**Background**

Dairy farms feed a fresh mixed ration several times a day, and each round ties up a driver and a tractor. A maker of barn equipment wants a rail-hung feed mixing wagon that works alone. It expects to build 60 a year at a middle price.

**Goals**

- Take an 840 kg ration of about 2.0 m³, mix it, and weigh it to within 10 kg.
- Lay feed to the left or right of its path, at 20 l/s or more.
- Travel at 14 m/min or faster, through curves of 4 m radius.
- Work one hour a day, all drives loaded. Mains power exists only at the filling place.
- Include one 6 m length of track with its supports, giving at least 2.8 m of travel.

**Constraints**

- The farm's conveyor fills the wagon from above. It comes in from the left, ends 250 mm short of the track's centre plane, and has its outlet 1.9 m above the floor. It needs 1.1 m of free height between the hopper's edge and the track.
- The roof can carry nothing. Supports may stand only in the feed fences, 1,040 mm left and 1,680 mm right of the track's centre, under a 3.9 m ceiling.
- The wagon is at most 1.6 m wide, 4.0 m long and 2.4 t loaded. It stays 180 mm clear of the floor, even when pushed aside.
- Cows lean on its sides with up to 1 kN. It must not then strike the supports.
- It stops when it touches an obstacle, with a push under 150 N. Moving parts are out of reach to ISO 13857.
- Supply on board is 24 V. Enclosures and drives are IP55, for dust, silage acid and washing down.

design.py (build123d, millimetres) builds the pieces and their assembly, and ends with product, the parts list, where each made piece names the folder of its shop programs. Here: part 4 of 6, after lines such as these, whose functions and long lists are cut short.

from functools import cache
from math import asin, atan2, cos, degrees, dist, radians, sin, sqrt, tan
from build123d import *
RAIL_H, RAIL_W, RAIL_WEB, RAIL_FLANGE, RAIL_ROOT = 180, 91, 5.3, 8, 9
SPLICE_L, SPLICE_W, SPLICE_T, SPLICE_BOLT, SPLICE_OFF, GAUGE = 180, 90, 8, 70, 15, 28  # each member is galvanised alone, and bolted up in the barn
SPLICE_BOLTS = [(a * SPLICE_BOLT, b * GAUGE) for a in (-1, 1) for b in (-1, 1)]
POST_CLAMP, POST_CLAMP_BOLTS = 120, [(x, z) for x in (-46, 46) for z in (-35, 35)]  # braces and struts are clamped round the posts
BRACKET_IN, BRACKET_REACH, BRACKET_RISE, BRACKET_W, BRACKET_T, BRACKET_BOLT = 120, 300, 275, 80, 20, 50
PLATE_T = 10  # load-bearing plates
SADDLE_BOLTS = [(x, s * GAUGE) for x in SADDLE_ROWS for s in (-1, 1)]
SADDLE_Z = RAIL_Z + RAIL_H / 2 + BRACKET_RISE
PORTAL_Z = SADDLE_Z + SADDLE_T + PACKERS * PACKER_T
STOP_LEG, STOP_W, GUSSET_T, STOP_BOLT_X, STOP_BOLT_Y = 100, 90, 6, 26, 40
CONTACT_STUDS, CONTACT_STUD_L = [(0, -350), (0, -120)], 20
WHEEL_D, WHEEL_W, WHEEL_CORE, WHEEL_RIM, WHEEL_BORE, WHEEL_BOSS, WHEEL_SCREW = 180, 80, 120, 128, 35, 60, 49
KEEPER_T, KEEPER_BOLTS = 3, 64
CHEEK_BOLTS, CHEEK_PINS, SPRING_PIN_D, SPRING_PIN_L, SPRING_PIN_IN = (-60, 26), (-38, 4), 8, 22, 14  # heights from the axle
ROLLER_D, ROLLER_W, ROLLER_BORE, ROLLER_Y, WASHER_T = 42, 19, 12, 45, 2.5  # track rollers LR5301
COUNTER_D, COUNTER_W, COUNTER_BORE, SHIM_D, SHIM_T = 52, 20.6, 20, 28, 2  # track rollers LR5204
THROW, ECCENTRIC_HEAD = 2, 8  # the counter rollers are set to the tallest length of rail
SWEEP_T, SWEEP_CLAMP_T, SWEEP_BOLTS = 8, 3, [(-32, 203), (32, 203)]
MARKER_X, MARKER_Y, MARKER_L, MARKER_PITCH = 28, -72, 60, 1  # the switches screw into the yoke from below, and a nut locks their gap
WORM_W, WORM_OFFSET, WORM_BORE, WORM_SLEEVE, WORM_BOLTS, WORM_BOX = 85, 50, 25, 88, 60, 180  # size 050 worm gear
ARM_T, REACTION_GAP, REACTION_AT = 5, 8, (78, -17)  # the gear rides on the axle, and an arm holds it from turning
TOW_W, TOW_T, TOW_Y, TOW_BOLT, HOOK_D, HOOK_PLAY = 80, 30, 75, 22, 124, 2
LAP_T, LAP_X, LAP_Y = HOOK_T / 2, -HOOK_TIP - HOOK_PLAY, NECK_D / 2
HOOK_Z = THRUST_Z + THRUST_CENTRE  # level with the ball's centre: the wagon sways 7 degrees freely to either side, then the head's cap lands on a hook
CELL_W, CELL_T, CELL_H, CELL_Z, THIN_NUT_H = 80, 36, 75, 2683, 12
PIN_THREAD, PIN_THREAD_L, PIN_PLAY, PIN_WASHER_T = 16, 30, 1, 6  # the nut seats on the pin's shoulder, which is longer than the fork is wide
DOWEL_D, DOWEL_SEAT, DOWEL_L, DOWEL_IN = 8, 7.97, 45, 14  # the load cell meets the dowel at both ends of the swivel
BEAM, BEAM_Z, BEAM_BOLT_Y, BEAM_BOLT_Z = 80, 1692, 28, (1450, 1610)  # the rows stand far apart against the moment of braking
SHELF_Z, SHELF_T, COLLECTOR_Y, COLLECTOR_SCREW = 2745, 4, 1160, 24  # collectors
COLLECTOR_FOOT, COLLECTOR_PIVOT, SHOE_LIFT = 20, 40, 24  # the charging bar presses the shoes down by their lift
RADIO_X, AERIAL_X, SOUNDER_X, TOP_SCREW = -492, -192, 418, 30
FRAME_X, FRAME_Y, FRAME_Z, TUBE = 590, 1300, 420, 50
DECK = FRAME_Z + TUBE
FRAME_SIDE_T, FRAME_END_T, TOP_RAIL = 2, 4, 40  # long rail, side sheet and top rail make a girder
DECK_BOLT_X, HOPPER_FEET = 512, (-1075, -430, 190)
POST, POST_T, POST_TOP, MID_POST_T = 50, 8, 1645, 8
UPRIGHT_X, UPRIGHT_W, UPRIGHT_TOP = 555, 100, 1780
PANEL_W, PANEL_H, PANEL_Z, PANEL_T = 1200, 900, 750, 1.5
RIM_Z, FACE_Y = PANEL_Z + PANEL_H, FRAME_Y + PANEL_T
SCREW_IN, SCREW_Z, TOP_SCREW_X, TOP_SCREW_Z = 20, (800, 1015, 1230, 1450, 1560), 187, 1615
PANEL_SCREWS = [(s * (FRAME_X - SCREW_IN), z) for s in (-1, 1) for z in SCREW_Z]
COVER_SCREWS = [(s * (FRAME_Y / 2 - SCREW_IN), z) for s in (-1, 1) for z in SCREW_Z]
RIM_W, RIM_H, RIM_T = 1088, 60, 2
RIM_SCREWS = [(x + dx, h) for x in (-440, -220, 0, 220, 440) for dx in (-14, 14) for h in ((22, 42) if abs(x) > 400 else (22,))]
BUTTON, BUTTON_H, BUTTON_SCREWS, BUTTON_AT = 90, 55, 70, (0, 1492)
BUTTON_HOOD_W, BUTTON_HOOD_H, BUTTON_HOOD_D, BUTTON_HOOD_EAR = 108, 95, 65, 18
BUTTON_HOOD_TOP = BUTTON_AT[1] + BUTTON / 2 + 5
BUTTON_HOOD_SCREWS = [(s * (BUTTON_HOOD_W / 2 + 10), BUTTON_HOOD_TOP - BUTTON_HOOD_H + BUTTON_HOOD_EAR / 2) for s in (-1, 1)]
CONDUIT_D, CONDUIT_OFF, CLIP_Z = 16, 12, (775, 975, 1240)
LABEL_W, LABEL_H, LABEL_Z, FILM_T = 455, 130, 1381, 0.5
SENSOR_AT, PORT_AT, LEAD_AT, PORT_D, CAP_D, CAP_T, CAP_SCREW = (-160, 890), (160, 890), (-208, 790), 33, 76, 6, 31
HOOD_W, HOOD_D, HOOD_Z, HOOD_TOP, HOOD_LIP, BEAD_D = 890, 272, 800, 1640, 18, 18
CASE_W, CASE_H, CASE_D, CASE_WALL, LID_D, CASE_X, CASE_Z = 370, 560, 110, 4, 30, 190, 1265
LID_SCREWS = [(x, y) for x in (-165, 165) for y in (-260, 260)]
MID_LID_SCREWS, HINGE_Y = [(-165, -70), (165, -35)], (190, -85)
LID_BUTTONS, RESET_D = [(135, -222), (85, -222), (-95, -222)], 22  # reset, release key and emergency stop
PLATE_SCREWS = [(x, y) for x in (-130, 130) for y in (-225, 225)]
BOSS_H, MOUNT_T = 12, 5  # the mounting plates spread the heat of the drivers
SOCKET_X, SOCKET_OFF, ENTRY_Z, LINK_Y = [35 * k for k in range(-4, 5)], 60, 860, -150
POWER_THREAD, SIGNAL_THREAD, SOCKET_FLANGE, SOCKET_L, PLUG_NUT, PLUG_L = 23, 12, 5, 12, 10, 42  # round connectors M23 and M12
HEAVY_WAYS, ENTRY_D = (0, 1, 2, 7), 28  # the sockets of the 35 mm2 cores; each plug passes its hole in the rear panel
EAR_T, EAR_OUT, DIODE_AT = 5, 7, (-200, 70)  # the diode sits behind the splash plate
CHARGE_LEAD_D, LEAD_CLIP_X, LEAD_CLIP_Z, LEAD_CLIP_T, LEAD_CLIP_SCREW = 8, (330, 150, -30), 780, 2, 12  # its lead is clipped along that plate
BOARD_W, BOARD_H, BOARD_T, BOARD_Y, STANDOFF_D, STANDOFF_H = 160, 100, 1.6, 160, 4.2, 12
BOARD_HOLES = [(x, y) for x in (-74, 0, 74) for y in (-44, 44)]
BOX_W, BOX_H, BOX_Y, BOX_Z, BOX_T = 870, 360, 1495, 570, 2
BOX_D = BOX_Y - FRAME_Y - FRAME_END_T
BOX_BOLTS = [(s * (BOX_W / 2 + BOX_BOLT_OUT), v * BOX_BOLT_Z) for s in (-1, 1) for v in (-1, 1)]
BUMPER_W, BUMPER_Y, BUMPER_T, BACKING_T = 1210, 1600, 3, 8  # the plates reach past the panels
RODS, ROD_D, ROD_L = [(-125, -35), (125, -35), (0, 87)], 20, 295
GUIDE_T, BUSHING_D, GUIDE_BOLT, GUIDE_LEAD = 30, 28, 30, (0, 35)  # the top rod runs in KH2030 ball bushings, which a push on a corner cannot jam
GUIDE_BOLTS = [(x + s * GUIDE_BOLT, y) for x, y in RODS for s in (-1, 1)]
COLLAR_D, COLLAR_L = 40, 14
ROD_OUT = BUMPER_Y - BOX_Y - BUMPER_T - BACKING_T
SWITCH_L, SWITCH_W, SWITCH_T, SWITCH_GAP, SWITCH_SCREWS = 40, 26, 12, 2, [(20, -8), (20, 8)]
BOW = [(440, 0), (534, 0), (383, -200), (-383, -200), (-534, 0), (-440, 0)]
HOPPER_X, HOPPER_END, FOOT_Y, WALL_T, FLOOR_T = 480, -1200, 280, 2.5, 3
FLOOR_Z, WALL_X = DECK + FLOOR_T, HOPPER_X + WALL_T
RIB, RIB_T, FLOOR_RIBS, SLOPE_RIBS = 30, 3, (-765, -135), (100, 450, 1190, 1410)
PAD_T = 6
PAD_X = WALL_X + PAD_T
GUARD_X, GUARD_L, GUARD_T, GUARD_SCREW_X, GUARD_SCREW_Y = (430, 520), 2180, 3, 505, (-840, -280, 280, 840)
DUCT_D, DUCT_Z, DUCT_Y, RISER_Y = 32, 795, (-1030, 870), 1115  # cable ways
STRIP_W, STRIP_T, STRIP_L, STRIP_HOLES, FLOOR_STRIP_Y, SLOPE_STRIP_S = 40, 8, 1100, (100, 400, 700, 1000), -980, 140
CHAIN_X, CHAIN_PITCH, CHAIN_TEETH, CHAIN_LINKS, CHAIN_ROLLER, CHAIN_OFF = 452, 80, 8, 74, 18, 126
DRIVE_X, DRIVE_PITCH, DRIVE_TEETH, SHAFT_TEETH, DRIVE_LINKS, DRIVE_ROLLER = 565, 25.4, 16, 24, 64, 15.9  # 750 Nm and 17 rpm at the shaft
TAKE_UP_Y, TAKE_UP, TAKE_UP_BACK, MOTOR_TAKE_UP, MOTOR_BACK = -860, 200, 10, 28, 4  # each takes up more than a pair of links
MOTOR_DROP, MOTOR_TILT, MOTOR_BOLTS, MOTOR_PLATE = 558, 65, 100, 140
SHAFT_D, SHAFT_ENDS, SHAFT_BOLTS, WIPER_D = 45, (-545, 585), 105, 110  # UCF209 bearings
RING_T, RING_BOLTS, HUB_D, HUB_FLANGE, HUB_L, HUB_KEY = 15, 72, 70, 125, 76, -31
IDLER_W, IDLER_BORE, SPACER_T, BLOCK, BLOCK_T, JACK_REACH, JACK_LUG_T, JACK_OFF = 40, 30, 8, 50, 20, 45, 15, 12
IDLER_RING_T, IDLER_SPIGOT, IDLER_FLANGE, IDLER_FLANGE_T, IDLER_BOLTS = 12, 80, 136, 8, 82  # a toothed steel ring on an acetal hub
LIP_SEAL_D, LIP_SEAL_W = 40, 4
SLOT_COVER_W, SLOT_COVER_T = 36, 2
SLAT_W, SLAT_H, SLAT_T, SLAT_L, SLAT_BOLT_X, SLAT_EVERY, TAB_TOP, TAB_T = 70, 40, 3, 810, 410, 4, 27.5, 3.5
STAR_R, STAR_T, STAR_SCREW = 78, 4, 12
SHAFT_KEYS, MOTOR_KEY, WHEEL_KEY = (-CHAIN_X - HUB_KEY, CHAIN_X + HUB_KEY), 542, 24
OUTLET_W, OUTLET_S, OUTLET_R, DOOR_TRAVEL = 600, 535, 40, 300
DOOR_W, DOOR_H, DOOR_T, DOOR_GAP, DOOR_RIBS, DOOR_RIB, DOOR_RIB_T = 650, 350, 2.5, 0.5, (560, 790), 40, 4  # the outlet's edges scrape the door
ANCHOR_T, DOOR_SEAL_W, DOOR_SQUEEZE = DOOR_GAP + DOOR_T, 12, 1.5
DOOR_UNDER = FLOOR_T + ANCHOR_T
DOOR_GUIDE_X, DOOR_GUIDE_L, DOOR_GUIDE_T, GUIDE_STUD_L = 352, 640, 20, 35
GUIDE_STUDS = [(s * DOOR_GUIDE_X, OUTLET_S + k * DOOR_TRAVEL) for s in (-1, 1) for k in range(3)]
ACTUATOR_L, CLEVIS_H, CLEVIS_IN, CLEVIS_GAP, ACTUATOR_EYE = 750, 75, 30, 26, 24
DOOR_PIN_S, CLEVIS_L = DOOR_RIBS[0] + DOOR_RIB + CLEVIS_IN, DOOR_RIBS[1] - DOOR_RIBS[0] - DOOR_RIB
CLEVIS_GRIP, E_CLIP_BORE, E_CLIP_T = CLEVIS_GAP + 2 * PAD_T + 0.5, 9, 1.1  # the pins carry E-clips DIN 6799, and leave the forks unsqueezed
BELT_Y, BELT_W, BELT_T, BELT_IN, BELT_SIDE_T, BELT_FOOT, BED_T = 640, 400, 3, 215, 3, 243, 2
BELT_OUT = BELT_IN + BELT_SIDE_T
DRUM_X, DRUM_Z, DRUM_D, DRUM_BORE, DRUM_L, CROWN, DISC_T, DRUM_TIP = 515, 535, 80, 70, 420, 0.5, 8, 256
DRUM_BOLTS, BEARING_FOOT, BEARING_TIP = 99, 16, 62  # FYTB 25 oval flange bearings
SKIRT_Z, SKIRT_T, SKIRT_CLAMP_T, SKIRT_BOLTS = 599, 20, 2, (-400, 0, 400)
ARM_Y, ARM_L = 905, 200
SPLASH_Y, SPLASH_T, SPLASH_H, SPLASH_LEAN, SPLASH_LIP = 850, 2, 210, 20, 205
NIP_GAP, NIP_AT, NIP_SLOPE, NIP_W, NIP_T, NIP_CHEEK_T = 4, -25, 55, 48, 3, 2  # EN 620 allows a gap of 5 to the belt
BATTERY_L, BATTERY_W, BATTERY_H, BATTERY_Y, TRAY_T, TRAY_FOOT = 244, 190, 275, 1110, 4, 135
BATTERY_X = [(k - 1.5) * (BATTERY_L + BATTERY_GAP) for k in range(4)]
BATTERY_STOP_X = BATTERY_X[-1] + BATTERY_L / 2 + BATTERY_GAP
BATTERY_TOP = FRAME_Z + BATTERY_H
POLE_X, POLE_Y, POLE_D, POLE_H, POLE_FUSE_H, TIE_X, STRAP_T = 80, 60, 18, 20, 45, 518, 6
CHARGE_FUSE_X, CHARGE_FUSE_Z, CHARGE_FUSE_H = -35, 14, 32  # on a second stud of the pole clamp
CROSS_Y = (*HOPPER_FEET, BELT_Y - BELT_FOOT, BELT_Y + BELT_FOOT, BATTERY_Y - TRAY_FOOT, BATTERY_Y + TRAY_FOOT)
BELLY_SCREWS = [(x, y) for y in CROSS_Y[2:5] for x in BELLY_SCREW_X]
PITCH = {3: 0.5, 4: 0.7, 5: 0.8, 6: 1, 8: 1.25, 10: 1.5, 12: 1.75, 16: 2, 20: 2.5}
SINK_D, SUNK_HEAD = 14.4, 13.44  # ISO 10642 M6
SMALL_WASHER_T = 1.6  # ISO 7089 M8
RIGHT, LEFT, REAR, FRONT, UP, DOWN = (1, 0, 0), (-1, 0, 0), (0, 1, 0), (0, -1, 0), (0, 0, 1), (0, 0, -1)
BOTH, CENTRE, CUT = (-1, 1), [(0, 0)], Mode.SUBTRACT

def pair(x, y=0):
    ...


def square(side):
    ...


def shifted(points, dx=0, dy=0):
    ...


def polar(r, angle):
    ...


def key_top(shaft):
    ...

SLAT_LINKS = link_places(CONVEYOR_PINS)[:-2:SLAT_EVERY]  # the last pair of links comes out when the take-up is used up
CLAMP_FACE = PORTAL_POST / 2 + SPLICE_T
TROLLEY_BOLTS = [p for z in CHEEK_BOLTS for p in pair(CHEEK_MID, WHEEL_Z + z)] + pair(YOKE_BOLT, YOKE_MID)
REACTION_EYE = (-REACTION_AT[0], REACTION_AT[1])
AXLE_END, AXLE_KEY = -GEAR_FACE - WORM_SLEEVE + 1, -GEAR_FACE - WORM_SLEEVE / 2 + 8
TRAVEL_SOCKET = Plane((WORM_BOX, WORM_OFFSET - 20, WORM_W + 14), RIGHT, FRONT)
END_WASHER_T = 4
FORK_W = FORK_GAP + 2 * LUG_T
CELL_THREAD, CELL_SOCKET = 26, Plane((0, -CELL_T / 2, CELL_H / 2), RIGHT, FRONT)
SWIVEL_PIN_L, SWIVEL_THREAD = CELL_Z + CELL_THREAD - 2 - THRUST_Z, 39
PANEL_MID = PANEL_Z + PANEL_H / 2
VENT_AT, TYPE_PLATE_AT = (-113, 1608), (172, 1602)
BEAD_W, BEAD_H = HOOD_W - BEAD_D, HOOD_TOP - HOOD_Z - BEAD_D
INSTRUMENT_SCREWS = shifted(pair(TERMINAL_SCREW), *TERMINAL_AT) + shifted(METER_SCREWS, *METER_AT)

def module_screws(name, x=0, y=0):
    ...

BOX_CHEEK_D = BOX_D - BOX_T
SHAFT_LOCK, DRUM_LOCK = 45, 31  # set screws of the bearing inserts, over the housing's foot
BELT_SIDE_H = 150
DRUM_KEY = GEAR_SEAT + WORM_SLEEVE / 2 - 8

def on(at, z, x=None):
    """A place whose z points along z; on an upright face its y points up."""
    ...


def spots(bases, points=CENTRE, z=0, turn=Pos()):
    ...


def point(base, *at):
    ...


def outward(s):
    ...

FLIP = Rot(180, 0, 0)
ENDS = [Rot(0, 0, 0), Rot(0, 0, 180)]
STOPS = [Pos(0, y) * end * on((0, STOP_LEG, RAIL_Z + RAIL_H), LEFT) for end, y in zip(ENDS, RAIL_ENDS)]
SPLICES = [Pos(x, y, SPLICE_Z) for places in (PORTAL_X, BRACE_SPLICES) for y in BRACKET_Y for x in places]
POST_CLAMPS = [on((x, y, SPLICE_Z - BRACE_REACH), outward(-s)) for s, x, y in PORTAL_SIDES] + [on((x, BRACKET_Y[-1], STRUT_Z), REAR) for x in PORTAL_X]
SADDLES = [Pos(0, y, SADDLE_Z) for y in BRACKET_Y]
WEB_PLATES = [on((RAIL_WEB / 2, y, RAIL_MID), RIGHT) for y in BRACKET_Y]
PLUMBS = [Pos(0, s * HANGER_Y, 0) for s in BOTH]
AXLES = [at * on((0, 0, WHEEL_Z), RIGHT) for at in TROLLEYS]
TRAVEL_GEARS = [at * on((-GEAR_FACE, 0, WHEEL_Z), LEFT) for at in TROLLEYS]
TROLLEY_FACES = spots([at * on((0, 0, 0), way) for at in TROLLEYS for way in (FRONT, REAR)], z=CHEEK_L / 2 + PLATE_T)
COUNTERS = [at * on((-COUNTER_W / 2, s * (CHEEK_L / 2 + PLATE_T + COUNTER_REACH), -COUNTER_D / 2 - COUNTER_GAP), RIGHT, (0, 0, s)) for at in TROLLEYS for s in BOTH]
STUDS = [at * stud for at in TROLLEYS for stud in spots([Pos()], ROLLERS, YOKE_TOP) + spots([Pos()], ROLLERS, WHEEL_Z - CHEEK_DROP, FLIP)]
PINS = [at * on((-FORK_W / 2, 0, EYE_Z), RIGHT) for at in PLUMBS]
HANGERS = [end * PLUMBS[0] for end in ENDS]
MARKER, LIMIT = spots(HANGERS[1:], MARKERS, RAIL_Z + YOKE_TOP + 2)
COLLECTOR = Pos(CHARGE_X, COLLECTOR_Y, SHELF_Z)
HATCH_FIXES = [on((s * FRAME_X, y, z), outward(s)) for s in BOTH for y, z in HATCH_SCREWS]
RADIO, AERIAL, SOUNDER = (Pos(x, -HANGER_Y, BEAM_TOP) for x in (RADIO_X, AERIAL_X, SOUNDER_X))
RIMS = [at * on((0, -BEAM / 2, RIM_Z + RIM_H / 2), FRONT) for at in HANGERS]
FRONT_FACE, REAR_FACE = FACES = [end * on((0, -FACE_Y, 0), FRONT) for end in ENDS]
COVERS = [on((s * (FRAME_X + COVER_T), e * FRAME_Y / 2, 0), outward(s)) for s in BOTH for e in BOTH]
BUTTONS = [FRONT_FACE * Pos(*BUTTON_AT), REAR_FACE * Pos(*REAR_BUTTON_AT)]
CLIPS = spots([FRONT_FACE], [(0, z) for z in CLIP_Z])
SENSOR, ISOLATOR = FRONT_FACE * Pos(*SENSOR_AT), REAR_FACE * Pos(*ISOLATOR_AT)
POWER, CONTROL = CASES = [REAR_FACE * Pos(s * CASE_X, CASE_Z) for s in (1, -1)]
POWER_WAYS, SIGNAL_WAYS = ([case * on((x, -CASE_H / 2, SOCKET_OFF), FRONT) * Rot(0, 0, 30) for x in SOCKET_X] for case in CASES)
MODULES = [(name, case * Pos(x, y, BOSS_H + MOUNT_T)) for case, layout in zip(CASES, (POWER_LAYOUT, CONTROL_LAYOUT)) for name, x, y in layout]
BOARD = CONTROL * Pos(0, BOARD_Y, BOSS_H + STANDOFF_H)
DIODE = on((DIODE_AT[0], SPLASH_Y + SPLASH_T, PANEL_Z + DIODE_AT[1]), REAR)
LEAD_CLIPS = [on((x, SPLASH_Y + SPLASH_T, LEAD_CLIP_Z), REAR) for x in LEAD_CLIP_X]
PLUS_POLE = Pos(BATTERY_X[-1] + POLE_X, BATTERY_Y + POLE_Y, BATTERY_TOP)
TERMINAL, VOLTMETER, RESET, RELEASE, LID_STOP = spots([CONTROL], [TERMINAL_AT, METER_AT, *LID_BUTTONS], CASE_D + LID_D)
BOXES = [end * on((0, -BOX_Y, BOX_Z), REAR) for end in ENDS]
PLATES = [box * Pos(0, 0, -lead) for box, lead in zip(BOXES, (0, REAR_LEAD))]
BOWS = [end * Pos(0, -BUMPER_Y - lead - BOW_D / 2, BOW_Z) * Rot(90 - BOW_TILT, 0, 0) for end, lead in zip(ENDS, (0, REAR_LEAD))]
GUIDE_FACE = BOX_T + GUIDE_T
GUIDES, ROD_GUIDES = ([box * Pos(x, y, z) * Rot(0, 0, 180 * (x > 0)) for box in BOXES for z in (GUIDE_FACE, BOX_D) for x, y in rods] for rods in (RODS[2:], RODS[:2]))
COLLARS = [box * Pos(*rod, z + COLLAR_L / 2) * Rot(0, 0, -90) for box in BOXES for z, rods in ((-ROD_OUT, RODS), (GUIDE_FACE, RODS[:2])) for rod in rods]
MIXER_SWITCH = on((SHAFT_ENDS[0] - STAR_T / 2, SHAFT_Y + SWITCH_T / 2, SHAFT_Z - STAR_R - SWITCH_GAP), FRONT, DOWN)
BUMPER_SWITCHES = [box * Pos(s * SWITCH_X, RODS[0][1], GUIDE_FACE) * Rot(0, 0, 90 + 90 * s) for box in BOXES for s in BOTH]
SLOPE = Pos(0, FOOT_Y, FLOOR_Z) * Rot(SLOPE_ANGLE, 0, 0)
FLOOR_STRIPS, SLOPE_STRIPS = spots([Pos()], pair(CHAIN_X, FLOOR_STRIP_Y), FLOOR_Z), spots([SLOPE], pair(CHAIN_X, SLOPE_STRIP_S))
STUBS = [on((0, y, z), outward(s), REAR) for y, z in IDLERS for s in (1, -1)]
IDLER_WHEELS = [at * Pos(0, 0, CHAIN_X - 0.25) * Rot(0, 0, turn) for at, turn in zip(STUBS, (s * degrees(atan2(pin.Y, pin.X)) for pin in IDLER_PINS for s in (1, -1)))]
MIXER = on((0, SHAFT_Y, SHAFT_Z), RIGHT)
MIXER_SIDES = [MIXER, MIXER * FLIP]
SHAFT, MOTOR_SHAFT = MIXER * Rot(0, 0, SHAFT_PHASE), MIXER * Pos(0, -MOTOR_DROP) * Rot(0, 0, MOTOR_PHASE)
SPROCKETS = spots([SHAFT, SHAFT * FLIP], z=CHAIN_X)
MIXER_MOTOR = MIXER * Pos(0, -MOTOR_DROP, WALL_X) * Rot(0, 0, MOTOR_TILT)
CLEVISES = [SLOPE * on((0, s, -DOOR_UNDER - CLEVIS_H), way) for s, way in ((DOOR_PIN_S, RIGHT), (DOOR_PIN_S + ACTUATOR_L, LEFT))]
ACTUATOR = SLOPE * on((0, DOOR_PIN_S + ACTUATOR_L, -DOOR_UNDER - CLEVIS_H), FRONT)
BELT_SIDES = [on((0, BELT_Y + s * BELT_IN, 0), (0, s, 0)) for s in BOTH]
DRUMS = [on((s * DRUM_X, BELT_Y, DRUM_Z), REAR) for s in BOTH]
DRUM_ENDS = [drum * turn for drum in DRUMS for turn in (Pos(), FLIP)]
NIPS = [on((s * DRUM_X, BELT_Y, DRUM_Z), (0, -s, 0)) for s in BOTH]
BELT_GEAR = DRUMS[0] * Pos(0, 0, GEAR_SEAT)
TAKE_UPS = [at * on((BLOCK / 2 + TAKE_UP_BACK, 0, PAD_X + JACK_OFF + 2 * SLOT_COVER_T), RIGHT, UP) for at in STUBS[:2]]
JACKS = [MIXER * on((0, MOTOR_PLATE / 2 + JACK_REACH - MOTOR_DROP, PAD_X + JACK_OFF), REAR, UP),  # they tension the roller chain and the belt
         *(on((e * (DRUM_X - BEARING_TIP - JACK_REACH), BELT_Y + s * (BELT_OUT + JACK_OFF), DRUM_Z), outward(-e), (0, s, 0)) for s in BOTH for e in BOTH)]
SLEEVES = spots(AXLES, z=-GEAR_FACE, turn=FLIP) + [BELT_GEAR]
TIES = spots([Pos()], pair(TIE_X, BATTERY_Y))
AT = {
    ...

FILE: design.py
    "Nip guard": spots(NIPS, [polar(DRUM_D / 2 + BELT_T + NIP_GAP, NIP_AT)], turn=Rot(0, 0, -NIP_SLOPE) * Rot(-90, 0, 0)),
    "Nip cheek": [at * Pos(0, 0, z) for at in NIPS for z in (-BELT_IN, BELT_IN - NIP_CHEEK_T)],
    "Belly plate": [Pos(0, 0, FRAME_Z - PANEL_T)],
    "Clinch nut": spots(HATCH_FIXES, turn=FLIP),
    "Splash plate": [on((0, SPLASH_Y, PANEL_Z), REAR)],
    "Frame end": [end * on((0, -FRAME_Y, BOX_Z), FRONT) for end in ENDS],
    "Front panel": [on((0, -FACE_Y, PANEL_MID), REAR)],
    "Rear panel": [on((0, FACE_Y, PANEL_MID), FRONT)],
    "Side cover": spots(COVERS, [(0, PANEL_MID)], turn=Rot(0, 180, 0)),
    "Rim": RIMS,
    "Label": [FRONT_FACE * Pos(0, LABEL_Z)],
    "Type plate": [REAR_FACE * Pos(*TYPE_PLATE_AT)],
    "Vent plug": [REAR_FACE * Pos(*VENT_AT)],
    "Button hood": [on((0, -FACE_Y - BUTTON_HOOD_D / 2, BUTTON_HOOD_TOP), DOWN, LEFT)],
    "Stop button": BUTTONS,
    "Stop knob": spots(BUTTONS, z=BUTTON_H),
    "Conduit": [Pos(0, -FACE_Y - CONDUIT_OFF, PANEL_Z)],
    "Conduit clip": CLIPS,
    "Feed sensor": [SENSOR],
    "Sensor plug": [FRONT_FACE * Pos(LEAD_AT[0], SENSOR_AT[1])],
    "Port cap": [FRONT_FACE * Pos(*PORT_AT)],
    "Grommet": [FRONT_FACE * Pos(*LEAD_AT), *BUTTONS],
    "Entry grommet": spots(CASES, [(x, ENTRY_Z - CASE_Z) for x in SOCKET_X]),
    "Hood tray": [on((0, FACE_Y + HOOD_D / 2, HOOD_TOP), DOWN, LEFT), Pos(0, FACE_Y + HOOD_D / 2, HOOD_Z)],
    "Hood side": [on((s * HOOD_W / 2, FACE_Y + HOOD_D / 2, (HOOD_Z + HOOD_TOP) / 2), outward(-s), (0, 0, s)) for s in BOTH],
    "Hood rail": [on((0, FACE_Y + HOOD_D + BEAD_D / 2, (HOOD_Z + HOOD_TOP + s * BEAD_H) / 2), RIGHT, (0, 0, s)) for s in (1, -1)],
    "Hood stile": [on((s * BEAD_W / 2, FACE_Y + HOOD_D + BEAD_D / 2, (HOOD_Z + HOOD_TOP) / 2), UP, outward(s)) for s in BOTH],
    "Power enclosure": [POWER],
    "Control enclosure": [CONTROL],
    "Power lid": spots([POWER], z=CASE_D),
    "Control lid": spots([CONTROL], z=CASE_D),
    "Lid screw": spots(CASES, LID_SCREWS, CASE_D + LID_D - 3) + spots([CONTROL], MID_LID_SCREWS, CASE_D + LID_D - 3),
    "Terminal": [TERMINAL],
    "Terminal display": [TERMINAL],
    "Terminal keypad": [TERMINAL],
    "Meter": [VOLTMETER],
    "Reset button": [RESET],
    "Release switch": [RELEASE],
    "Lid stop": [LID_STOP],
    "Button nut": spots([RESET, RELEASE, LID_STOP], z=-CASE_WALL, turn=FLIP),
    "Power plate": spots([POWER], z=BOSS_H),
    "Control plate": spots([CONTROL], z=BOSS_H),
    **{kind: [at for name, at in MODULES if name == kind] for kind, _ in MODULES},
    "Charge diode": [DIODE],
    "Cable clip": LEAD_CLIPS,
    "Controller board": [BOARD],
    "Standoff": spots([BOARD], BOARD_HOLES, -STANDOFF_H),
    "Heavy socket": [POWER_WAYS[k] for k in HEAVY_WAYS],
    "Power socket": [at for k, at in enumerate(POWER_WAYS) if k not in HEAVY_WAYS],
    "Signal socket": SIGNAL_WAYS,
    "Link sleeve": [REAR_FACE * on((0, CASE_Z + LINK_Y, SOCKET_OFF), RIGHT)],
    "Isolator": [ISOLATOR],
    "Bumper box": BOXES,
    "Box cheek": [box * on((s * (BOX_W / 2 - BOX_T), 0, BOX_T + BOX_CHEEK_D / 2), outward(s), (0, s, 0)) for box in BOXES for s in BOTH],
    "Bumper plate": spots(PLATES, z=BOX_Y - BUMPER_Y),
    "Bumper backing": spots(PLATES, z=-ROD_OUT - BACKING_T),
    "Bumper bow": BOWS,
    "Bow plug": [bow * on((s * BOW[0][0], 0, 0), outward(-s)) for bow in BOWS for s in BOTH],
    "Box grommet": [Pos(0, -FACE_Y - CONDUIT_OFF, PANEL_Z)],
    "Bumper rod": spots(PLATES[:1], RODS, -ROD_OUT, FLIP),
    "Long bumper rod": spots(PLATES[1:], RODS, -ROD_OUT, FLIP),
    "Rod sleeve": spots(PLATES[1:], RODS, -ROD_OUT),
    "Frame grommet": spots(BOXES, [GUIDE_LEAD], BOX_D, FLIP),
    "Guide block": GUIDES,
    "Rod guide": ROD_GUIDES,
    "Ball bushing": GUIDES,
    "Rod collar": COLLARS,
    "Bumper spring": spots(BOXES, RODS[:2], GUIDE_FACE + COLLAR_L),
    "Proximity switch": BUMPER_SWITCHES + [MIXER_SWITCH],
    "Right wall": [on((HOPPER_X, 0, DECK), RIGHT)],
    "Left wall": [on((-HOPPER_X, 0, DECK), RIGHT)],
    "Trough": [Pos(0, 0, DECK)],
    "Partition": spots([SLOPE], z=-FLOOR_T),
    "Hopper rib": [on((0, y, DECK), LEFT, REAR) for y in FLOOR_RIBS] + [SLOPE * on((0, s, -FLOOR_T), LEFT, REAR) for s in SLOPE_RIBS],
    "Cable duct": [on((s * (WALL_X + DUCT_D / 2), 0, DUCT_Z), REAR) for s in (1, -1)],
    "Duct bush": [on((s * (WALL_X + DUCT_D / 2), y, DUCT_Z), (0, e, 0)) for s in (1, -1) for e, y in zip(BOTH, DUCT_Y)],
    "Post rest": [end * on((WALL_X, 0, POST_TOP - 40), FRONT) for end in ENDS],
    "Chain guard": spots(ENDS, z=RIM_Z),
    "Sensor seal": [on((SENSOR_AT[0], HOPPER_END - FLOOR_T, SENSOR_AT[1]), FRONT)],
    "Wear strip": FLOOR_STRIPS + SLOPE_STRIPS,
    "Idler pad": spots(STUBS[2:], z=WALL_X),
    "Take up pad": spots(STUBS[:2], z=WALL_X),
    "Slot cover": spots(STUBS[:2], z=PAD_X),
    "Take up block": spots(STUBS[:2], z=PAD_X + SLOT_COVER_T),
    "Take up lug": TAKE_UPS,
    "Jack lug": JACKS,
    "Bearing pad": spots(MIXER_SIDES[1:], z=WALL_X),
    "Drive channel": [MIXER * Pos(0, -MOTOR_DROP / 2, WALL_X)],
    "Sensor fin": [MIXER_SWITCH],
    "Mixer shaft": [SHAFT],
    "Sprocket hub": SPROCKETS,
    "Sprocket ring": SPROCKETS,
    "Idler hub": IDLER_WHEELS,
    "Idler ring": IDLER_WHEELS,
    "Idler seal": [at * turn * Pos(0, 0, IDLER_W / 2 - LIP_SEAL_W) for at in IDLER_WHEELS for turn in (Pos(), FLIP)],
    "Stub axle": spots(STUBS, z=HOPPER_X - SPACER_T),
    "Idler spacer": spots(STUBS, z=HOPPER_X - SPACER_T),
    "Right chain": spots([MIXER], z=CHAIN_X),
    "Left chain": spots([MIXER], z=-CHAIN_X),
    "Slat": [MIXER * link * Pos(0, TAB_TOP - TAB_T - SLAT_H / 2) * Rot(0, 0, 90) for link in SLAT_LINKS],
    "Wiper": spots(MIXER_SIDES, z=WALL_X),
    "Shaft bearing": spots(MIXER_SIDES, z=PAD_X),
    "Shaft insert": spots(MIXER_SIDES, z=PAD_X, turn=Rot(0, 0, -90)),
    "Drive sprocket": spots([MOTOR_SHAFT], z=DRIVE_X),
    "Shaft sprocket": spots([SHAFT], z=DRIVE_X),
    "Locking bush": spots([SHAFT], z=DRIVE_X),
    "Drive chain": spots([MIXER], z=DRIVE_X),
    "Mixer gearmotor": [MIXER_MOTOR],
    "Motor plate": [MIXER * Pos(0, -MOTOR_DROP, PAD_X)],
    "Mixer output": spots([MOTOR_SHAFT], z=WALL_X),
    "Pulse star": spots([SHAFT], z=SHAFT_ENDS[0] - STAR_T),
    "Door": [SLOPE * Pos(0, OUTLET_S + DOOR_TRAVEL / 2, -DOOR_UNDER)],
    "Door rib": [SLOPE * on((0, s, -DOOR_UNDER), LEFT, REAR) for s in DOOR_RIBS],
    "Door guide": [SLOPE * on((s * DOOR_GUIDE_X, OUTLET_S + DOOR_TRAVEL, -FLOOR_T), (0, -s, 0)) for s in BOTH],
    "Guide stud": spots([SLOPE], GUIDE_STUDS, turn=FLIP),
    "Door seal": [SLOPE * Pos(0, OUTLET_S + (DOOR_TRAVEL - DOOR_H) / 2 + DOOR_SQUEEZE, -FLOOR_T)],
    "Clevis lug": [at * Pos(0, 0, s * (CLEVIS_GAP + PAD_T) / 2) for at in CLEVISES for s in BOTH],
    "Clevis pin": spots(CLEVISES, z=CLEVIS_GAP / 2 + PAD_T),
    "Clevis clip": spots(CLEVISES, z=CLEVIS_GAP / 2 + PAD_T - CLEVIS_GRIP - E_CLIP_T),
    "Anchor pad": [SLOPE * Pos(0, DOOR_PIN_S + ACTUATOR_L + CLEVIS_IN - CLEVIS_L / 2, -DOOR_UNDER)],
    "Door actuator": [ACTUATOR],
    "Actuator rod": [ACTUATOR],
    "Belt side": spots(BELT_SIDES[:1], [(0, DECK + BELT_SIDE_H / 2)]),
    "Belt back": spots(BELT_SIDES[1:], [(0, DECK + BELT_SIDE_H / 2)]),
    "Belt bed": [on((0, BELT_Y, DRUM_Z + DRUM_D / 2 - CROWN), DOWN)],
    "Belt skirt": spots(BELT_SIDES, [(0, SKIRT_Z)], turn=FLIP),
    "Skirt clamp": spots(BELT_SIDES, [(0, SKIRT_Z)], -SKIRT_T, FLIP),
    "Drum tube": DRUMS,
    "Drum disc": spots(DRUM_ENDS, z=DRUM_L / 2 - DISC_T - 3),
    "Drum shaft": DRUMS[:1],
    "Tail shaft": DRUMS[1:],
    "Drum bearing": spots(DRUM_ENDS, z=BELT_OUT),
    "Drum insert": [on(point(at, 0, 0, BELT_OUT), way, UP) for at, way in zip(DRUM_ENDS, 2 * (REAR, FRONT))],
    "Belt": [on((0, BELT_Y, DRUM_Z), REAR)],
    "Belt gearmotor": [BELT_GEAR],
    "Belt output": [BELT_GEAR],
    "Torque arm": spots([BELT_GEAR], z=-ARM_T),
    "Arm spacer": spots(DRUMS[:1], [(-ARM_L, 0)], BELT_OUT),
    "Battery tray": [Pos(0, BATTERY_Y, FRAME_Z - TRAY_T)],
    "Battery stop": [on((s * BATTERY_STOP_X, BATTERY_Y, FRAME_Z), outward(s)) for s in BOTH],
    "Battery pad": [*(on((s * BATTERY_STOP_X, BATTERY_Y, FRAME_Z), outward(-s)) for s in BOTH), *(on((x + BATTERY_L / 2, BATTERY_Y, FRAME_Z), RIGHT) for x in BATTERY_X[:-1])],
    "Battery": [Pos(x, BATTERY_Y, FRAME_Z) for x in BATTERY_X],
    "Pole fuse": [PLUS_POLE],
    "Charge fuse": [PLUS_POLE * Pos(CHARGE_FUSE_X, 0, CHARGE_FUSE_Z)],
    "Battery strap": [Pos(0, BATTERY_Y, BATTERY_TOP)],
    "Tie rod": spots(TIES, z=BATTERY_TOP + 19),
    "Mixer key": [SHAFT * Pos(0, 0, z) for z in SHAFT_KEYS] + [MOTOR_SHAFT * Pos(0, 0, MOTOR_KEY)],
    "Wheel key": spots(AXLES, z=WHEEL_KEY),
    "Gear key": spots(AXLES, z=AXLE_KEY) + spots(DRUMS[:1], z=DRUM_KEY),
    "Cell nut": [at * Pos(0, 0, z) for at in PLUMBS for z in (CELL_Z - THIN_NUT_H, CELL_Z + CELL_H)],
    "Panel nut": spots([SENSOR, ISOLATOR], z=-PANEL_T, turn=FLIP),

    "Pin washer": spots(PINS, z=FORK_W + PIN_PLAY),
    "Bearing washer": spots(MIXER_SIDES, square(SHAFT_BOLTS), PAD_X + BEARING_FOOT),
    "Bumper washer": spots(PLATES, RODS, BOX_Y - BUMPER_Y, FLIP),
}
COPIES = {name: [f"{name}-{k + 1}" for k in range(len(places))] for name, places in AT.items()}


def fix(use, kind, places, nut=None, grip=0):
    """Enters the screws, nuts or plugs of one use; a screw's nut lies one grip under its head."""
    known = AT.setdefault(kind, [])
    COPIES[use] = [f"{kind}-{len(known) + k + 1}" for k in range(len(places))]
    known += places
    if nut:
        fix(f"{use} nuts", nut, spots(places, z=-grip, turn=FLIP))


def radial(bases, r, z=0):
    return [base * on((r, 0, z), RIGHT) for base in bases]


def deck_bolts(stations):
    return [on((s * DECK_BOLT_X, y, FRAME_Z), DOWN) for y in stations for s in BOTH]


# Screws in tapped steel and aluminium go in with medium thread locker; through bolts have nylon-insert nuts.
STRIP_SCREWS, SUNK = [(0, y) for y in STRIP_HOLES], STRIP_T - (SINK_D - SUNK_HEAD) / 2
fix("splice bolts", "Bolt M12x35", spots(SPLICES, SPLICE_BOLTS, SPLICE_T + RAIL_FLANGE), "Lock nut M12", SPLICE_T + RAIL_FLANGE)
fix("clamp bolts", "Bolt M10x110", spots(POST_CLAMPS, POST_CLAMP_BOLTS, CLAMP_FACE), "Lock nut M10", 2 * CLAMP_FACE)
fix("saddle bolts", "Bolt M12x60", spots(SADDLES, SADDLE_BOLTS, PORTAL_Z + RAIL_FLANGE - SADDLE_Z), "Lock nut M12", PORTAL_Z + RAIL_FLANGE - SADDLE_Z + WASHER_T)
fix("rail bolts", "Bolt M16x40", spots(WEB_PLATES, pair(BRACKET_BOLT), PLATE_T), "Lock nut M16", PLATE_T + RAIL_WEB)
fix("stop bolts", "Bolt M10x35", [at * on((STOP_BOLT_Y, PLATE_T, s * STOP_BOLT_X), REAR) for at in STOPS for s in BOTH], "Lock nut M10", PLATE_T + RAIL_FLANGE)
fix("buffer nuts", "Lock nut M10", spots(AT["Buffer"], z=-PLATE_T, turn=FLIP))
fix("charger bolts", "Bolt M8x35", spots(AT["Charger washer"], z=SMALL_WASHER_T))
fix("contact nuts", "Lock nut M8", spots(AT["Charging pole"], CONTACT_STUDS))
fix("trolley bolts", "Bolt M12x30", spots(TROLLEY_FACES, TROLLEY_BOLTS))
fix("sweep bolts", "Bolt M6x20", spots(TROLLEY_FACES, SWEEP_BOLTS, SWEEP_T + SWEEP_CLAMP_T))
fix("roller bolts", "Bolt M12x40", spots(STUDS, z=WASHER_T + ROLLER_W))
fix("counter bolts", "Bolt M12x50", spots(COUNTERS, z=COUNTER_W + ECCENTRIC_HEAD))
fix("keeper bolts", "Bolt M6x12", spots(AT["Tyre keeper"], square(KEEPER_BOLTS), KEEPER_T))
fix("travel gear bolts", "Bolt M8x20", spots(TRAVEL_GEARS, square(WORM_BOLTS), -ARM_T, FLIP))
fix("reaction bolts", "Bolt M10x35", spots(TRAVEL_GEARS, [REACTION_EYE]))
fix("axle bolts", "Bolt M8x20", spots(SLEEVES[:2], z=WORM_SLEEVE + END_WASHER_T))
fix("wheel screws", "Set screw M6x12", radial(spots(AXLES, turn=ENDS[1]), (WHEEL_BORE - 0.04) / 2 + 12, WHEEL_SCREW))
fix("pin nuts", f"Lock nut M{PIN_THREAD}", spots(AT["Pin washer"], z=PIN_WASHER_T))
fix("hook bolts", "Bolt M16x40", spots(HANGERS, pair(TOW_BOLT, TOW_Y), HOOK_Z - LAP_T, FLIP))
fix("beam bolts", "Bolt M12x40", spots([at * on((0, 0, z), outward(s)) for at in HANGERS for s in BOTH for z in BEAM_BOLT_Z], pair(BEAM_BOLT_Y), UPRIGHT_X + PLATE_T),
    "Lock nut M12", 2 * PLATE_T)
fix("collector bolts", "Bolt M6x35", spots([COLLECTOR], [(0, s * COLLECTOR_SCREW) for s in BOTH], COLLECTOR_FOOT), "Lock nut M6", COLLECTOR_FOOT + SHELF_T)
fix("top screws", "Button screw M5x10", spots([RADIO, SOUNDER], pair(TOP_SCREW), 4))
fix("rim screws", "Button screw M5x10", spots(RIMS, shifted(RIM_SCREWS, 0, -RIM_H / 2), RIM_T))
fix("panel screws", "Button screw M8x10", spots(FACES, PANEL_SCREWS) + spots([FRONT_FACE], pair(TOP_SCREW_X, TOP_SCREW_Z)))
fix("cover screws", "Button screw M8x10", spots(COVERS, COVER_SCREWS))
fix("hatch screws", "Button screw M6x10", spots(HATCH_FIXES, z=2 * FRAME_SIDE_T))
fix("belly screws", "Button screw M6x10", spots(AT["Belly plate"], BELLY_SCREWS, turn=FLIP))
fix("guard screws", "Button screw M8x16", spots(AT["Chain guard"], [(GUARD_SCREW_X, y) for y in GUARD_SCREW_Y], GUARD_T), "Lock nut M8", GUARD_T + WALL_T)
fix("button screws", "Cap screw M4x60", spots(BUTTONS, square(BUTTON_SCREWS), BUTTON_H - 3), "Lock nut M4", BUTTON_H - 3 + PANEL_T)
fix("hood screws", "Button screw M4x10", spots([FRONT_FACE], BUTTON_HOOD_SCREWS, PANEL_T), "Lock nut M4", 2 * PANEL_T)
fix("cap screws", "Button screw M4x16", spots(AT["Port cap"], pair(CAP_SCREW), CAP_T), "Lock nut M4", CAP_T + PANEL_T)
fix("clip nuts", "Lock nut M5", spots(CLIPS, z=-PANEL_T, turn=FLIP))
fix("case bolts", "Bolt M6x12", spots(CASES, LID_SCREWS, -PANEL_T, FLIP))
fix("plate screws", "Bolt M6x12", spots(CASES, PLATE_SCREWS, BOSS_H + MOUNT_T))
fix("module screws", "Button screw M4x10", [p for name, at in MODULES for p in spots([at], module_screws(name), EAR_T)])
fix("diode screws", "Button screw M4x16", spots([DIODE], module_screws("Charge diode"), -SPLASH_T, FLIP), "Lock nut M4", SPLASH_T + EAR_T)
fix("cable clip screws", "Button screw M4x10", spots(LEAD_CLIPS, [(0, LEAD_CLIP_SCREW)], -SPLASH_T, FLIP), "Lock nut M4", SPLASH_T + LEAD_CLIP_T)
fix("instrument screws", "Button screw M4x10", spots([CONTROL], INSTRUMENT_SCREWS, CASE_D + LID_D - CASE_WALL, FLIP))
fix("board screws", "Button screw M3x6", spots([BOARD], BOARD_HOLES, BOARD_T))
fix("box bolts", "Bolt M8x20", spots(BOXES, BOX_BOLTS, BOX_D - BOX_T, FLIP), "Lock nut M8", BOX_T + FRAME_END_T)
fix("outer guide bolts", "Bolt M8x20", spots(BOXES, GUIDE_BOLTS, 0, FLIP))
fix("inner guide bolts", "Bolt M8x20", spots(BOXES, GUIDE_BOLTS, BOX_D + FRAME_END_T))
fix("bumper screws", "Button screw M10x25", spots(AT["Bumper washer"], z=2.5))
fix("collar screws", "Set screw M8x10", radial(COLLARS, ROD_D / 2 + 10))
fix("switch screws", "Cap screw M4x25", spots(BUMPER_SWITCHES, SWITCH_SCREWS, SWITCH_T))
fix("fin screws", "Cap screw M4x25", spots([MIXER_SWITCH], SWITCH_SCREWS, SWITCH_T), "Lock nut M4", SWITCH_T + PAD_T)
fix("hopper bolts", "Bolt M10x70", deck_bolts(HOPPER_FEET), "Lock nut M10", TUBE + WALL_T)
fix("strip screws", "Sunk screw M6x20", spots(AT["Wear strip"], STRIP_SCREWS, SUNK), "Lock nut M6", SUNK + FLOOR_T)
fix("door guide nuts", "Lock nut M6", spots(AT["Guide stud"], z=FLOOR_T + DOOR_GUIDE_T))
fix("idler bolts", "Bolt M8x30", spots(IDLER_WHEELS, square(IDLER_BOLTS), -IDLER_RING_T / 2, FLIP), "Lock nut M8", IDLER_RING_T + IDLER_FLANGE_T)
fix("stub nuts", "Lock nut M20", spots(AT["Take up block"], z=BLOCK_T) + spots(STUBS[2:], z=PAD_X))
fix("jack nuts", "Nut M12", spots(JACKS, z=JACK_LUG_T))
fix("jack bolts", "Bolt M12x100", spots(JACKS, z=100 - JACK_REACH))
fix("take-up nuts", "Nut M12", spots(TAKE_UPS, z=JACK_LUG_T))
fix("take-up bolts", "Bolt M12x240", spots(TAKE_UPS, z=240 - TAKE_UP_BACK))
fix("slat bolts", "Bolt M10x20", [MIXER * link * on((0, TAB_TOP, s * SLAT_BOLT_X), REAR) for link in SLAT_LINKS for s in BOTH], "Lock nut M10", SLAT_T + TAB_T)
fix("ring bolts", "Bolt M10x25", spots(SPROCKETS, square(RING_BOLTS), RING_T / 2))
fix("hub screws", "Set screw M8x10", radial(SPROCKETS, key_top(SHAFT_D) + 10, HUB_KEY))
fix("sprocket screw", "Set screw M8x10", radial([MOTOR_SHAFT], key_top(SHAFT_D) + 10, MOTOR_KEY))
fix("shaft bearing bolts", "Bolt M12x45", spots(MIXER_SIDES, square(SHAFT_BOLTS), HOPPER_X, FLIP), "Lock nut M12", WALL_T + PAD_T + BEARING_FOOT + WASHER_T)
fix("shaft locks", "Set screw M6x6", radial(AT["Shaft insert"], SHAFT_D / 2 + 6, SHAFT_LOCK))
fix("motor bolts", "Bolt M12x45", spots(AT["Motor plate"], square(MOTOR_BOLTS), BLOCK_T))
fix("star bolts", "Bolt M6x20", spots(AT["Pulse star"], pair(STAR_SCREW), turn=FLIP))
fix("belt bolts", "Bolt M10x70", deck_bolts(CROSS_Y[3:5]), "Lock nut M10", TUBE + BELT_SIDE_T)
fix("drum bolts", "Bolt M10x35", spots(DRUM_ENDS, pair(DRUM_BOLTS / 2), BELT_IN - NIP_CHEEK_T, FLIP * Rot(0, 0, 30)), "Lock nut M10", NIP_CHEEK_T + BELT_SIDE_T + BEARING_FOOT)
fix("drum locks", "Set screw M6x6", radial(AT["Drum insert"], WORM_BORE / 2 + 6, DRUM_LOCK))
fix("skirt bolts", "Bolt M8x35", spots(AT["Skirt clamp"], [(x, 0) for x in SKIRT_BOLTS], SKIRT_CLAMP_T), "Lock nut M8", SKIRT_CLAMP_T + SKIRT_T + BELT_SIDE_T)
fix("belt gear bolts", "Bolt M8x20", spots([BELT_GEAR], square(WORM_BOLTS), -ARM_T, FLIP))
fix("arm bolt", "Bolt M10x70", spots([BELT_GEAR], [(-ARM_L, 0)]), "Lock nut M10", ARM_Y + ARM_T - BELT_Y - BELT_IN)
fix("stub bolt", "Bolt M8x20", spots(SLEEVES[2:], z=WORM_SLEEVE + END_WASHER_T))
fix("tray bolts", "Bolt M10x70", [Pos(s * DECK_BOLT_X, y, DECK) for y in CROSS_Y[5:] for s in BOTH], "Lock nut M10", TUBE + TRAY_T)
fix("tie nuts", "Lock nut M8", spots(TIES, z=FRAME_Z - TRAY_T, turn=FLIP) + spots(TIES, z=BATTERY_TOP + STRAP_T))
for kind in ("Heavy", "Power", "Signal"):
    fix(f"{kind.lower()} plugs", f"{kind} plug", spots(AT[f"{kind} socket"], z=SOCKET_FLANGE + SOCKET_L))
fix("travel plugs", "Power plug", [at * TRAVEL_SOCKET.offset(SOCKET_L).location for at in TRAVEL_GEARS])
fix("cell plugs", "Signal plug", [at * CELL_SOCKET.offset(SOCKET_L).location for at in AT["Load cell"]])
fix("marker plug", "Signal plug", spots([MARKER], z=-MARKER_L, turn=FLIP))
PLACE = {f"{name}-{k + 1}": at for name, places in AT.items() for k, at in enumerate(places)}


def placed(piece, name):
    return [at * piece for at in AT[name]]


# Pieces

def thread(d, z0, z1, at=CENTRE, male=False, pitch=None):
    return [{"male": male, "d": d, "pitch": pitch or PITCH[d], "from": [x, y, z0], "to": [x, y, z1]} for x, y in at]


def side_thread(d, r0, r1, z):
    return [{"male": False, "d": d, "pitch": PITCH[d], "from": [r1, 0, z], "to": [r0, 0, z]}]


def socket_thread(d, face=Plane.XY.offset(SOCKET_FLANGE)):
    return [{"male": True, "d": d, "pitch": 1, "from": point(face.location, 0, 0, SOCKET_L), "to": point(face.location, 0, 0, 0)}]


def bought(what, finish, material, grams, threads=()):
    return {"bought": what, "finish": finish, "material": material, "grams": grams, **({"threads": threads} if threads else {})}


S235, S355, C45, CRMO, INOX, POM = "mild steel S235", "structural steel S355", "steel C45", "alloy steel 42CrMo4", "stainless steel 304", "acetal (POM)"
YELLOW, ZINC, BRIGHT, CASE_GREY, MOTOR_GREY, CAST_BLUE = "#d99a14 paint", "zinc steel", "stainless steel", "#c9cdc8 plastic", "#4a4f55 paint", "#2f5d7c paint"
MADE = [
    (S235, YELLOW, ["Long rail", "Cross member", "Corner post", "Middle post", "Top bar", "Frame side", "Frame end", "Hanger rung", "Hanger web", "Battery tray", "Battery stop",
                    "Battery strap", "Top rail", "Rail cap"]),
    (S355, YELLOW, ["Upright", "Crossbeam", "Beam plate", "Hanger foot", "Hanger bar", "Hanger head"]),
    (S355, ZINC, ["Rail bracket", "Bracket plate", "End stop", "Trolley plate", "Drive cheek", "Idle cheek", "Yoke", "Yoke lug", "Roller lug",
                  "Splice plate", "Clamp plate", "Saddle plate", "Stop gusset", "Tow arm", "Tow hook", "Slat"]),
    (S235, ZINC, ["Portal post", "Portal brace", "Portal strut", "Portal foot", "Saddle packer", "Pulse star"]),
    ("aluminium 5052-H32", "aluminium", ["Power plate", "Control plate"]),
    (C45, ZINC, ["Wheel hub", "Wheel axle"]),
    (CRMO, ZINC, ["Hanger pin", "Swivel pin"]),
    ("wear steel 450 HB", ZINC, ["Sprocket ring", "Idler ring"]),
    ("hardened shaft steel", "chrome", ["Bumper rod", "Long bumper rod"]),
    ("aluminium 6061-T6", "aluminium", ["Guide block"]),
    (INOX, BRIGHT, ["Front panel", "Rear panel", "Side cover", "Rim", "Button hood", "Conduit", "Port cap", "Hood tray", "Hood side", "Collector shelf", "Bumper box", "Box cheek",
                    "Bumper plate", "Bumper bow", "Bumper backing", "Rod collar", "Right wall", "Left wall", "Trough", "Partition", "Cable duct", "Idler pad", "Take up pad",
                    "Take up block", "Jack lug", "Bearing pad", "Drive channel", "Sensor fin", "Sprocket hub", "Stub axle", "Idler spacer", "Door", "Door rib",
                    "Clevis lug", "Anchor pad", "Belt side", "Belt back", "Belt bed", "Drum tube", "Drum disc", "Drum shaft", "Tail shaft", "Torque arm", "Arm spacer",
                    "End washer", "Sweep clamp", "Hopper rib", "Mixer shaft", "Slot cover", "Take up lug", "Tyre keeper", "Eccentric bush", "Post rest", "Chain guard",
                    "Motor plate", "Skirt clamp", "Reaction arm", "Reaction spacer", "Rod sleeve", "Hood rail", "Hood stile", "Hatch plate", "Spout", "Spout lid",
                    "Right funnel", "Left funnel", "Splash plate", "Nip guard", "Nip cheek", "Belly plate"]),
    (POM, "white plastic", ["Idler hub", "Rod guide"]),
    ("HDPE", "white plastic", ["Wear strip", "Door guide"]),
    ("spring steel", ZINC, ["Bumper spring"]),
    ("rubber NBR", "black rubber", ["Rail sweep", "Wiper", "Sensor seal", "Door seal", "Belt skirt"]),
    ("foam", "black rubber", ["Battery pad"]),
    ("PET", "#e2a63a plastic", ["Label"]),
    ("PET", "white plastic", ["Type plate"]),
    ("FR4", "green plastic", ["Controller board"]),
]
PIECES = {name: {"folder": name.lower().replace(" ", "_"), "material": material, "finish": finish} for material, finish, names in MADE for name in names}
PIECES["Swivel pin"]["threads"] = thread(24, SWIVEL_PIN_L, SWIVEL_PIN_L - SWIVEL_THREAD, male=True, pitch=2)
PIECES["Jack lug"]["threads"] = PIECES["Take up lug"]["threads"] = thread(12, 0, JACK_LUG_T)
TRAVEL_UNIT = "DC motor 24 V 250 W with worm gear 50:1, hollow shaft 25, with spring-applied brake 2 Nm, hand release and encoder, IP55"
COLLECTOR_UNIT = "sprung two-pole current collector 50 A with copper-graphite shoes"
CHARGER_UNIT = "two-pole charging contact bar 24 V 50 A, copper poles let into an insulating body"
BELT_UNIT = "DC motor 24 V 250 W with worm gear 10:1, hollow shaft 25, IP55"
MIXER_UNIT = "DC motor 24 V 1500 W with bevel-helical gear 60:1, shaft 45, IP55"
DOOR_UNIT = "linear actuator 24 V 100 W, 2 kN, stroke 300, self-locking, with end switches and potentiometer, IP55"
STOP_UNIT = "emergency stop button in a box, two break contacts, IP65"
SENSOR_UNIT = "capacitive level sensor M32, 24 V, with angled plug"
TERMINAL_UNIT = "operator terminal 24 V 5 W with display and keypad, IP65"
SOCKET_THREADS = [{"male": False, "d": 20, "pitch": 1.5, "from": [x, -CASE_H / 2, SOCKET_OFF], "to": [x, CASE_WALL - CASE_H / 2, SOCKET_OFF]} for x in SOCKET_X]
CASE_THREADS = SOCKET_THREADS + thread(6, BOSS_H, 2, PLATE_SCREWS) + thread(6, 0, 14, LID_SCREWS)
BARREL_THREAD = thread(12, 0, -MARKER_L, male=True, pitch=MARKER_PITCH)
CONNECTORS = [("Heavy", "with one pole, 250 A", POWER_THREAD, 80), ("Power", "M23, 2 x 30 A and 6 signals", POWER_THREAD, 70), ("Signal", "M12, 12 poles", SIGNAL_THREAD, 25)]
PIECES |= {
    "Rail": bought("IPE 180 beam, 6 m, cut, drilled and galvanised by the stockholder", ZINC, S355, 113000),
    "Portal beam": bought("IPE 180 beam, 2.9 m, cut, drilled and galvanised by the stockholder", ZINC, S355, 54500),
    "Bow plug": bought("ribbed tube plug 14", "grey plastic", "LDPE", 1),
    "Box grommet": bought("grommet 12 x 7", "black rubber", "rubber EPDM", 1),
    "Buffer": bought("rubber buffer 50 x 50 with stud M10", "black rubber", "rubber NR", 170, thread(10, 0, -28, male=True)),
    "Charging bar": bought(CHARGER_UNIT, "#3c7a4a plastic", "PVC", 2600),
    "Charging pole": bought(CHARGER_UNIT, "copper", "copper", 670, thread(8, CONTACT_STUD_L, -5, CONTACT_STUDS, male=True)),
    "Charger washer": {"bought": "ISO7089 M8", "material": INOX, "finish": BRIGHT},
    "Saddle washer": {"bought": "ISO7089 M12", "material": INOX, "finish": BRIGHT},
    "Marker magnet": {"bought": "MAGNET 20x3"},
    "Tyre": bought("press-on tyre 180 x 80, polyurethane on a steel band, for 1,300 kg", "#9a5a22 plastic", "polyurethane", 2100),
    "Spring pin": bought(f"spring pin ISO 8752, {SPRING_PIN_D} x {SPRING_PIN_L}", BRIGHT, "stainless spring steel 301", 5),
    "Guide roller": bought("ball bearing track roller LR5301-2RS", "steel", "bearing steel 100Cr6", 90),
    "Guide race": bought("ball bearing track roller LR5301-2RS", "steel", "bearing steel 100Cr6", 35),
    "Roller washer": {"bought": "ISO7089 M12", "material": INOX, "finish": BRIGHT},
    "Counter roller": bought("ball bearing track roller LR5204-2RS", "steel", "bearing steel 100Cr6", 140),
    "Counter race": bought("ball bearing track roller LR5204-2RS", "steel", "bearing steel 100Cr6", 70),
    "Roller shim": bought("support washer DIN 988, 20 x 28 x 2", BRIGHT, INOX, 5),
    "Wheel bearing outer": bought("ball bearing 6206-2RS", "steel", "bearing steel 100Cr6", 130),
    "Wheel bearing inner": bought("ball bearing 6206-2RS", "steel", "bearing steel 100Cr6", 70),
    "Travel gearmotor": bought(TRAVEL_UNIT, MOTOR_GREY, "aluminium A380", 8500, thread(8, 0, 18, square(WORM_BOLTS)) + socket_thread(POWER_THREAD, TRAVEL_SOCKET)),
    "Travel output": bought(TRAVEL_UNIT, "steel", C45, 500),
    "Marker switch": bought("magnetic proximity switch, barrel M12x1, 24 V, with M12 socket", BRIGHT, INOX, 40, BARREL_THREAD),
    "Limit switch": bought("bistable magnetic limit switch, barrel M12x1, 24 V, two channels", BRIGHT, INOX, 40, BARREL_THREAD),
    "Switch nut": {"bought": f"ISO4035 M12x{MARKER_PITCH}", "material": INOX, "finish": BRIGHT},
    "Rod end": bought("rod end, bore 25, M24x2", ZINC, CRMO, 600, thread(24, -40, -94, male=True, pitch=2)),
    "Load cell": bought("tension load cell 2 t, M24x2, IP67, with M12 socket", "#2b4a8c paint", CRMO, 1400,
                        thread(24, 0, CELL_THREAD, pitch=2) + thread(24, CELL_H, CELL_H - CELL_THREAD, pitch=2) + socket_thread(SIGNAL_THREAD, CELL_SOCKET)),
    "Thrust race": bought("axial spherical plain bearing GE 25 AW", "steel", "bearing steel 100Cr6", 150),
    "Thrust seat": bought("axial spherical plain bearing GE 25 AW", "steel", "bearing steel 100Cr6", 230),
    "Stop dowel": {"bought": f"ISO2338 {DOWEL_D}x{DOWEL_L}"},
    "Collector foot": bought(COLLECTOR_UNIT, "dark grey plastic", "PA6-GF30", 200),
    "Collector arm": bought(COLLECTOR_UNIT, "dark grey plastic", "PA6-GF30", 300),
    **{f"{kind} cable tie": bought("cable tie 7.6 x 250", "black plastic", "PA6", 2) for kind in ("Signal", "Power")},
    "Clinch nut": {"bought": "CLINCH M6"},
    "Guide stud": {"bought": f"STUD M6x{GUIDE_STUD_L}", "finish": BRIGHT},
    "Idler seal": bought(f"lip seal {IDLER_BORE} x {LIP_SEAL_D} x {LIP_SEAL_W}, NBR", "black rubber", "rubber NBR", 3),
    "Cable clip": bought(f"P-clip for a cable of {CHARGE_LEAD_D}", "black plastic", "PA6", 2),
    "Reset button": bought("push button 22 mm, one make contact, IP65", "#2b4a8c plastic", "PA6", 30, thread(RESET_D, 0, -16, male=True, pitch=1.5)),
    "Release switch": bought("key switch 22 mm, spring return, two make contacts, IP65", "black plastic", "PA6", 60, thread(RESET_D, 0, -16, male=True, pitch=1.5)),
    "Lid stop": bought("emergency stop button 22 mm, two break contacts, IP65", "#a8382e plastic", "PA6", 60, thread(RESET_D, 0, -16, male=True, pitch=1.5)),
    "Button nut": bought("lock nut M22x1.5", "black plastic", "PA6", 2, thread(RESET_D, 0, 7, pitch=1.5)),
    "Frame grommet": bought("grommet 12 x 7 for a wall of 4", "black rubber", "rubber EPDM", 1),
    "Ball bushing": bought("linear ball bushing KH2030, sealed and rust-proofed", "steel", "bearing steel 100Cr6", 33),
    "Duct bush": bought("ribbed conduit end bush 32", "black plastic", "LDPE", 3),
    "Pole fuse": bought("covered battery pole clamp with fuse 200 A and a stud M8 for a second fuse", "#a8382e plastic", "PA6 V0", 160,
                        thread(8, CHARGE_FUSE_Z + 22, CHARGE_FUSE_Z, [(CHARGE_FUSE_X, 0)], male=True)),
    "Charge fuse": bought("battery terminal fuse 40 A, 58 V, for a stud M8, with cap", "#3c7a4a plastic", "PA6 V0", 40, thread(8, 0, 26)),
    "Bearing washer": {"bought": "ISO7089 M12", "material": INOX, "finish": BRIGHT},
    "Radio": bought("radio modem 24 V 2 W, IP65", CASE_GREY, "PC", 300),
    "Aerial": bought("whip aerial on a magnet foot", "#6b5a48 plastic", "steel", 150),
    "Sounder": bought("warning sounder with flashing light 24 V 3 W, IP65", "dark grey plastic", "PC", 400),
    "Vent plug": bought("snap-in vent plug 18", "black rubber", "rubber EPDM", 8),
    "Stop button": bought(STOP_UNIT, "#ddd6a8 plastic", "PC", 260),
    "Stop knob": bought(STOP_UNIT, "#a8382e plastic", "PC", 30),
    "Conduit clip": bought("pipe clip 16 with stud M5", "grey plastic", "PA6", 6, thread(5, 0, -10, male=True)),
    "Feed sensor": bought(SENSOR_UNIT, "#5a4f4a plastic", "PBT-GF30", 220, thread(32, 0, -40, male=True, pitch=1.5)),
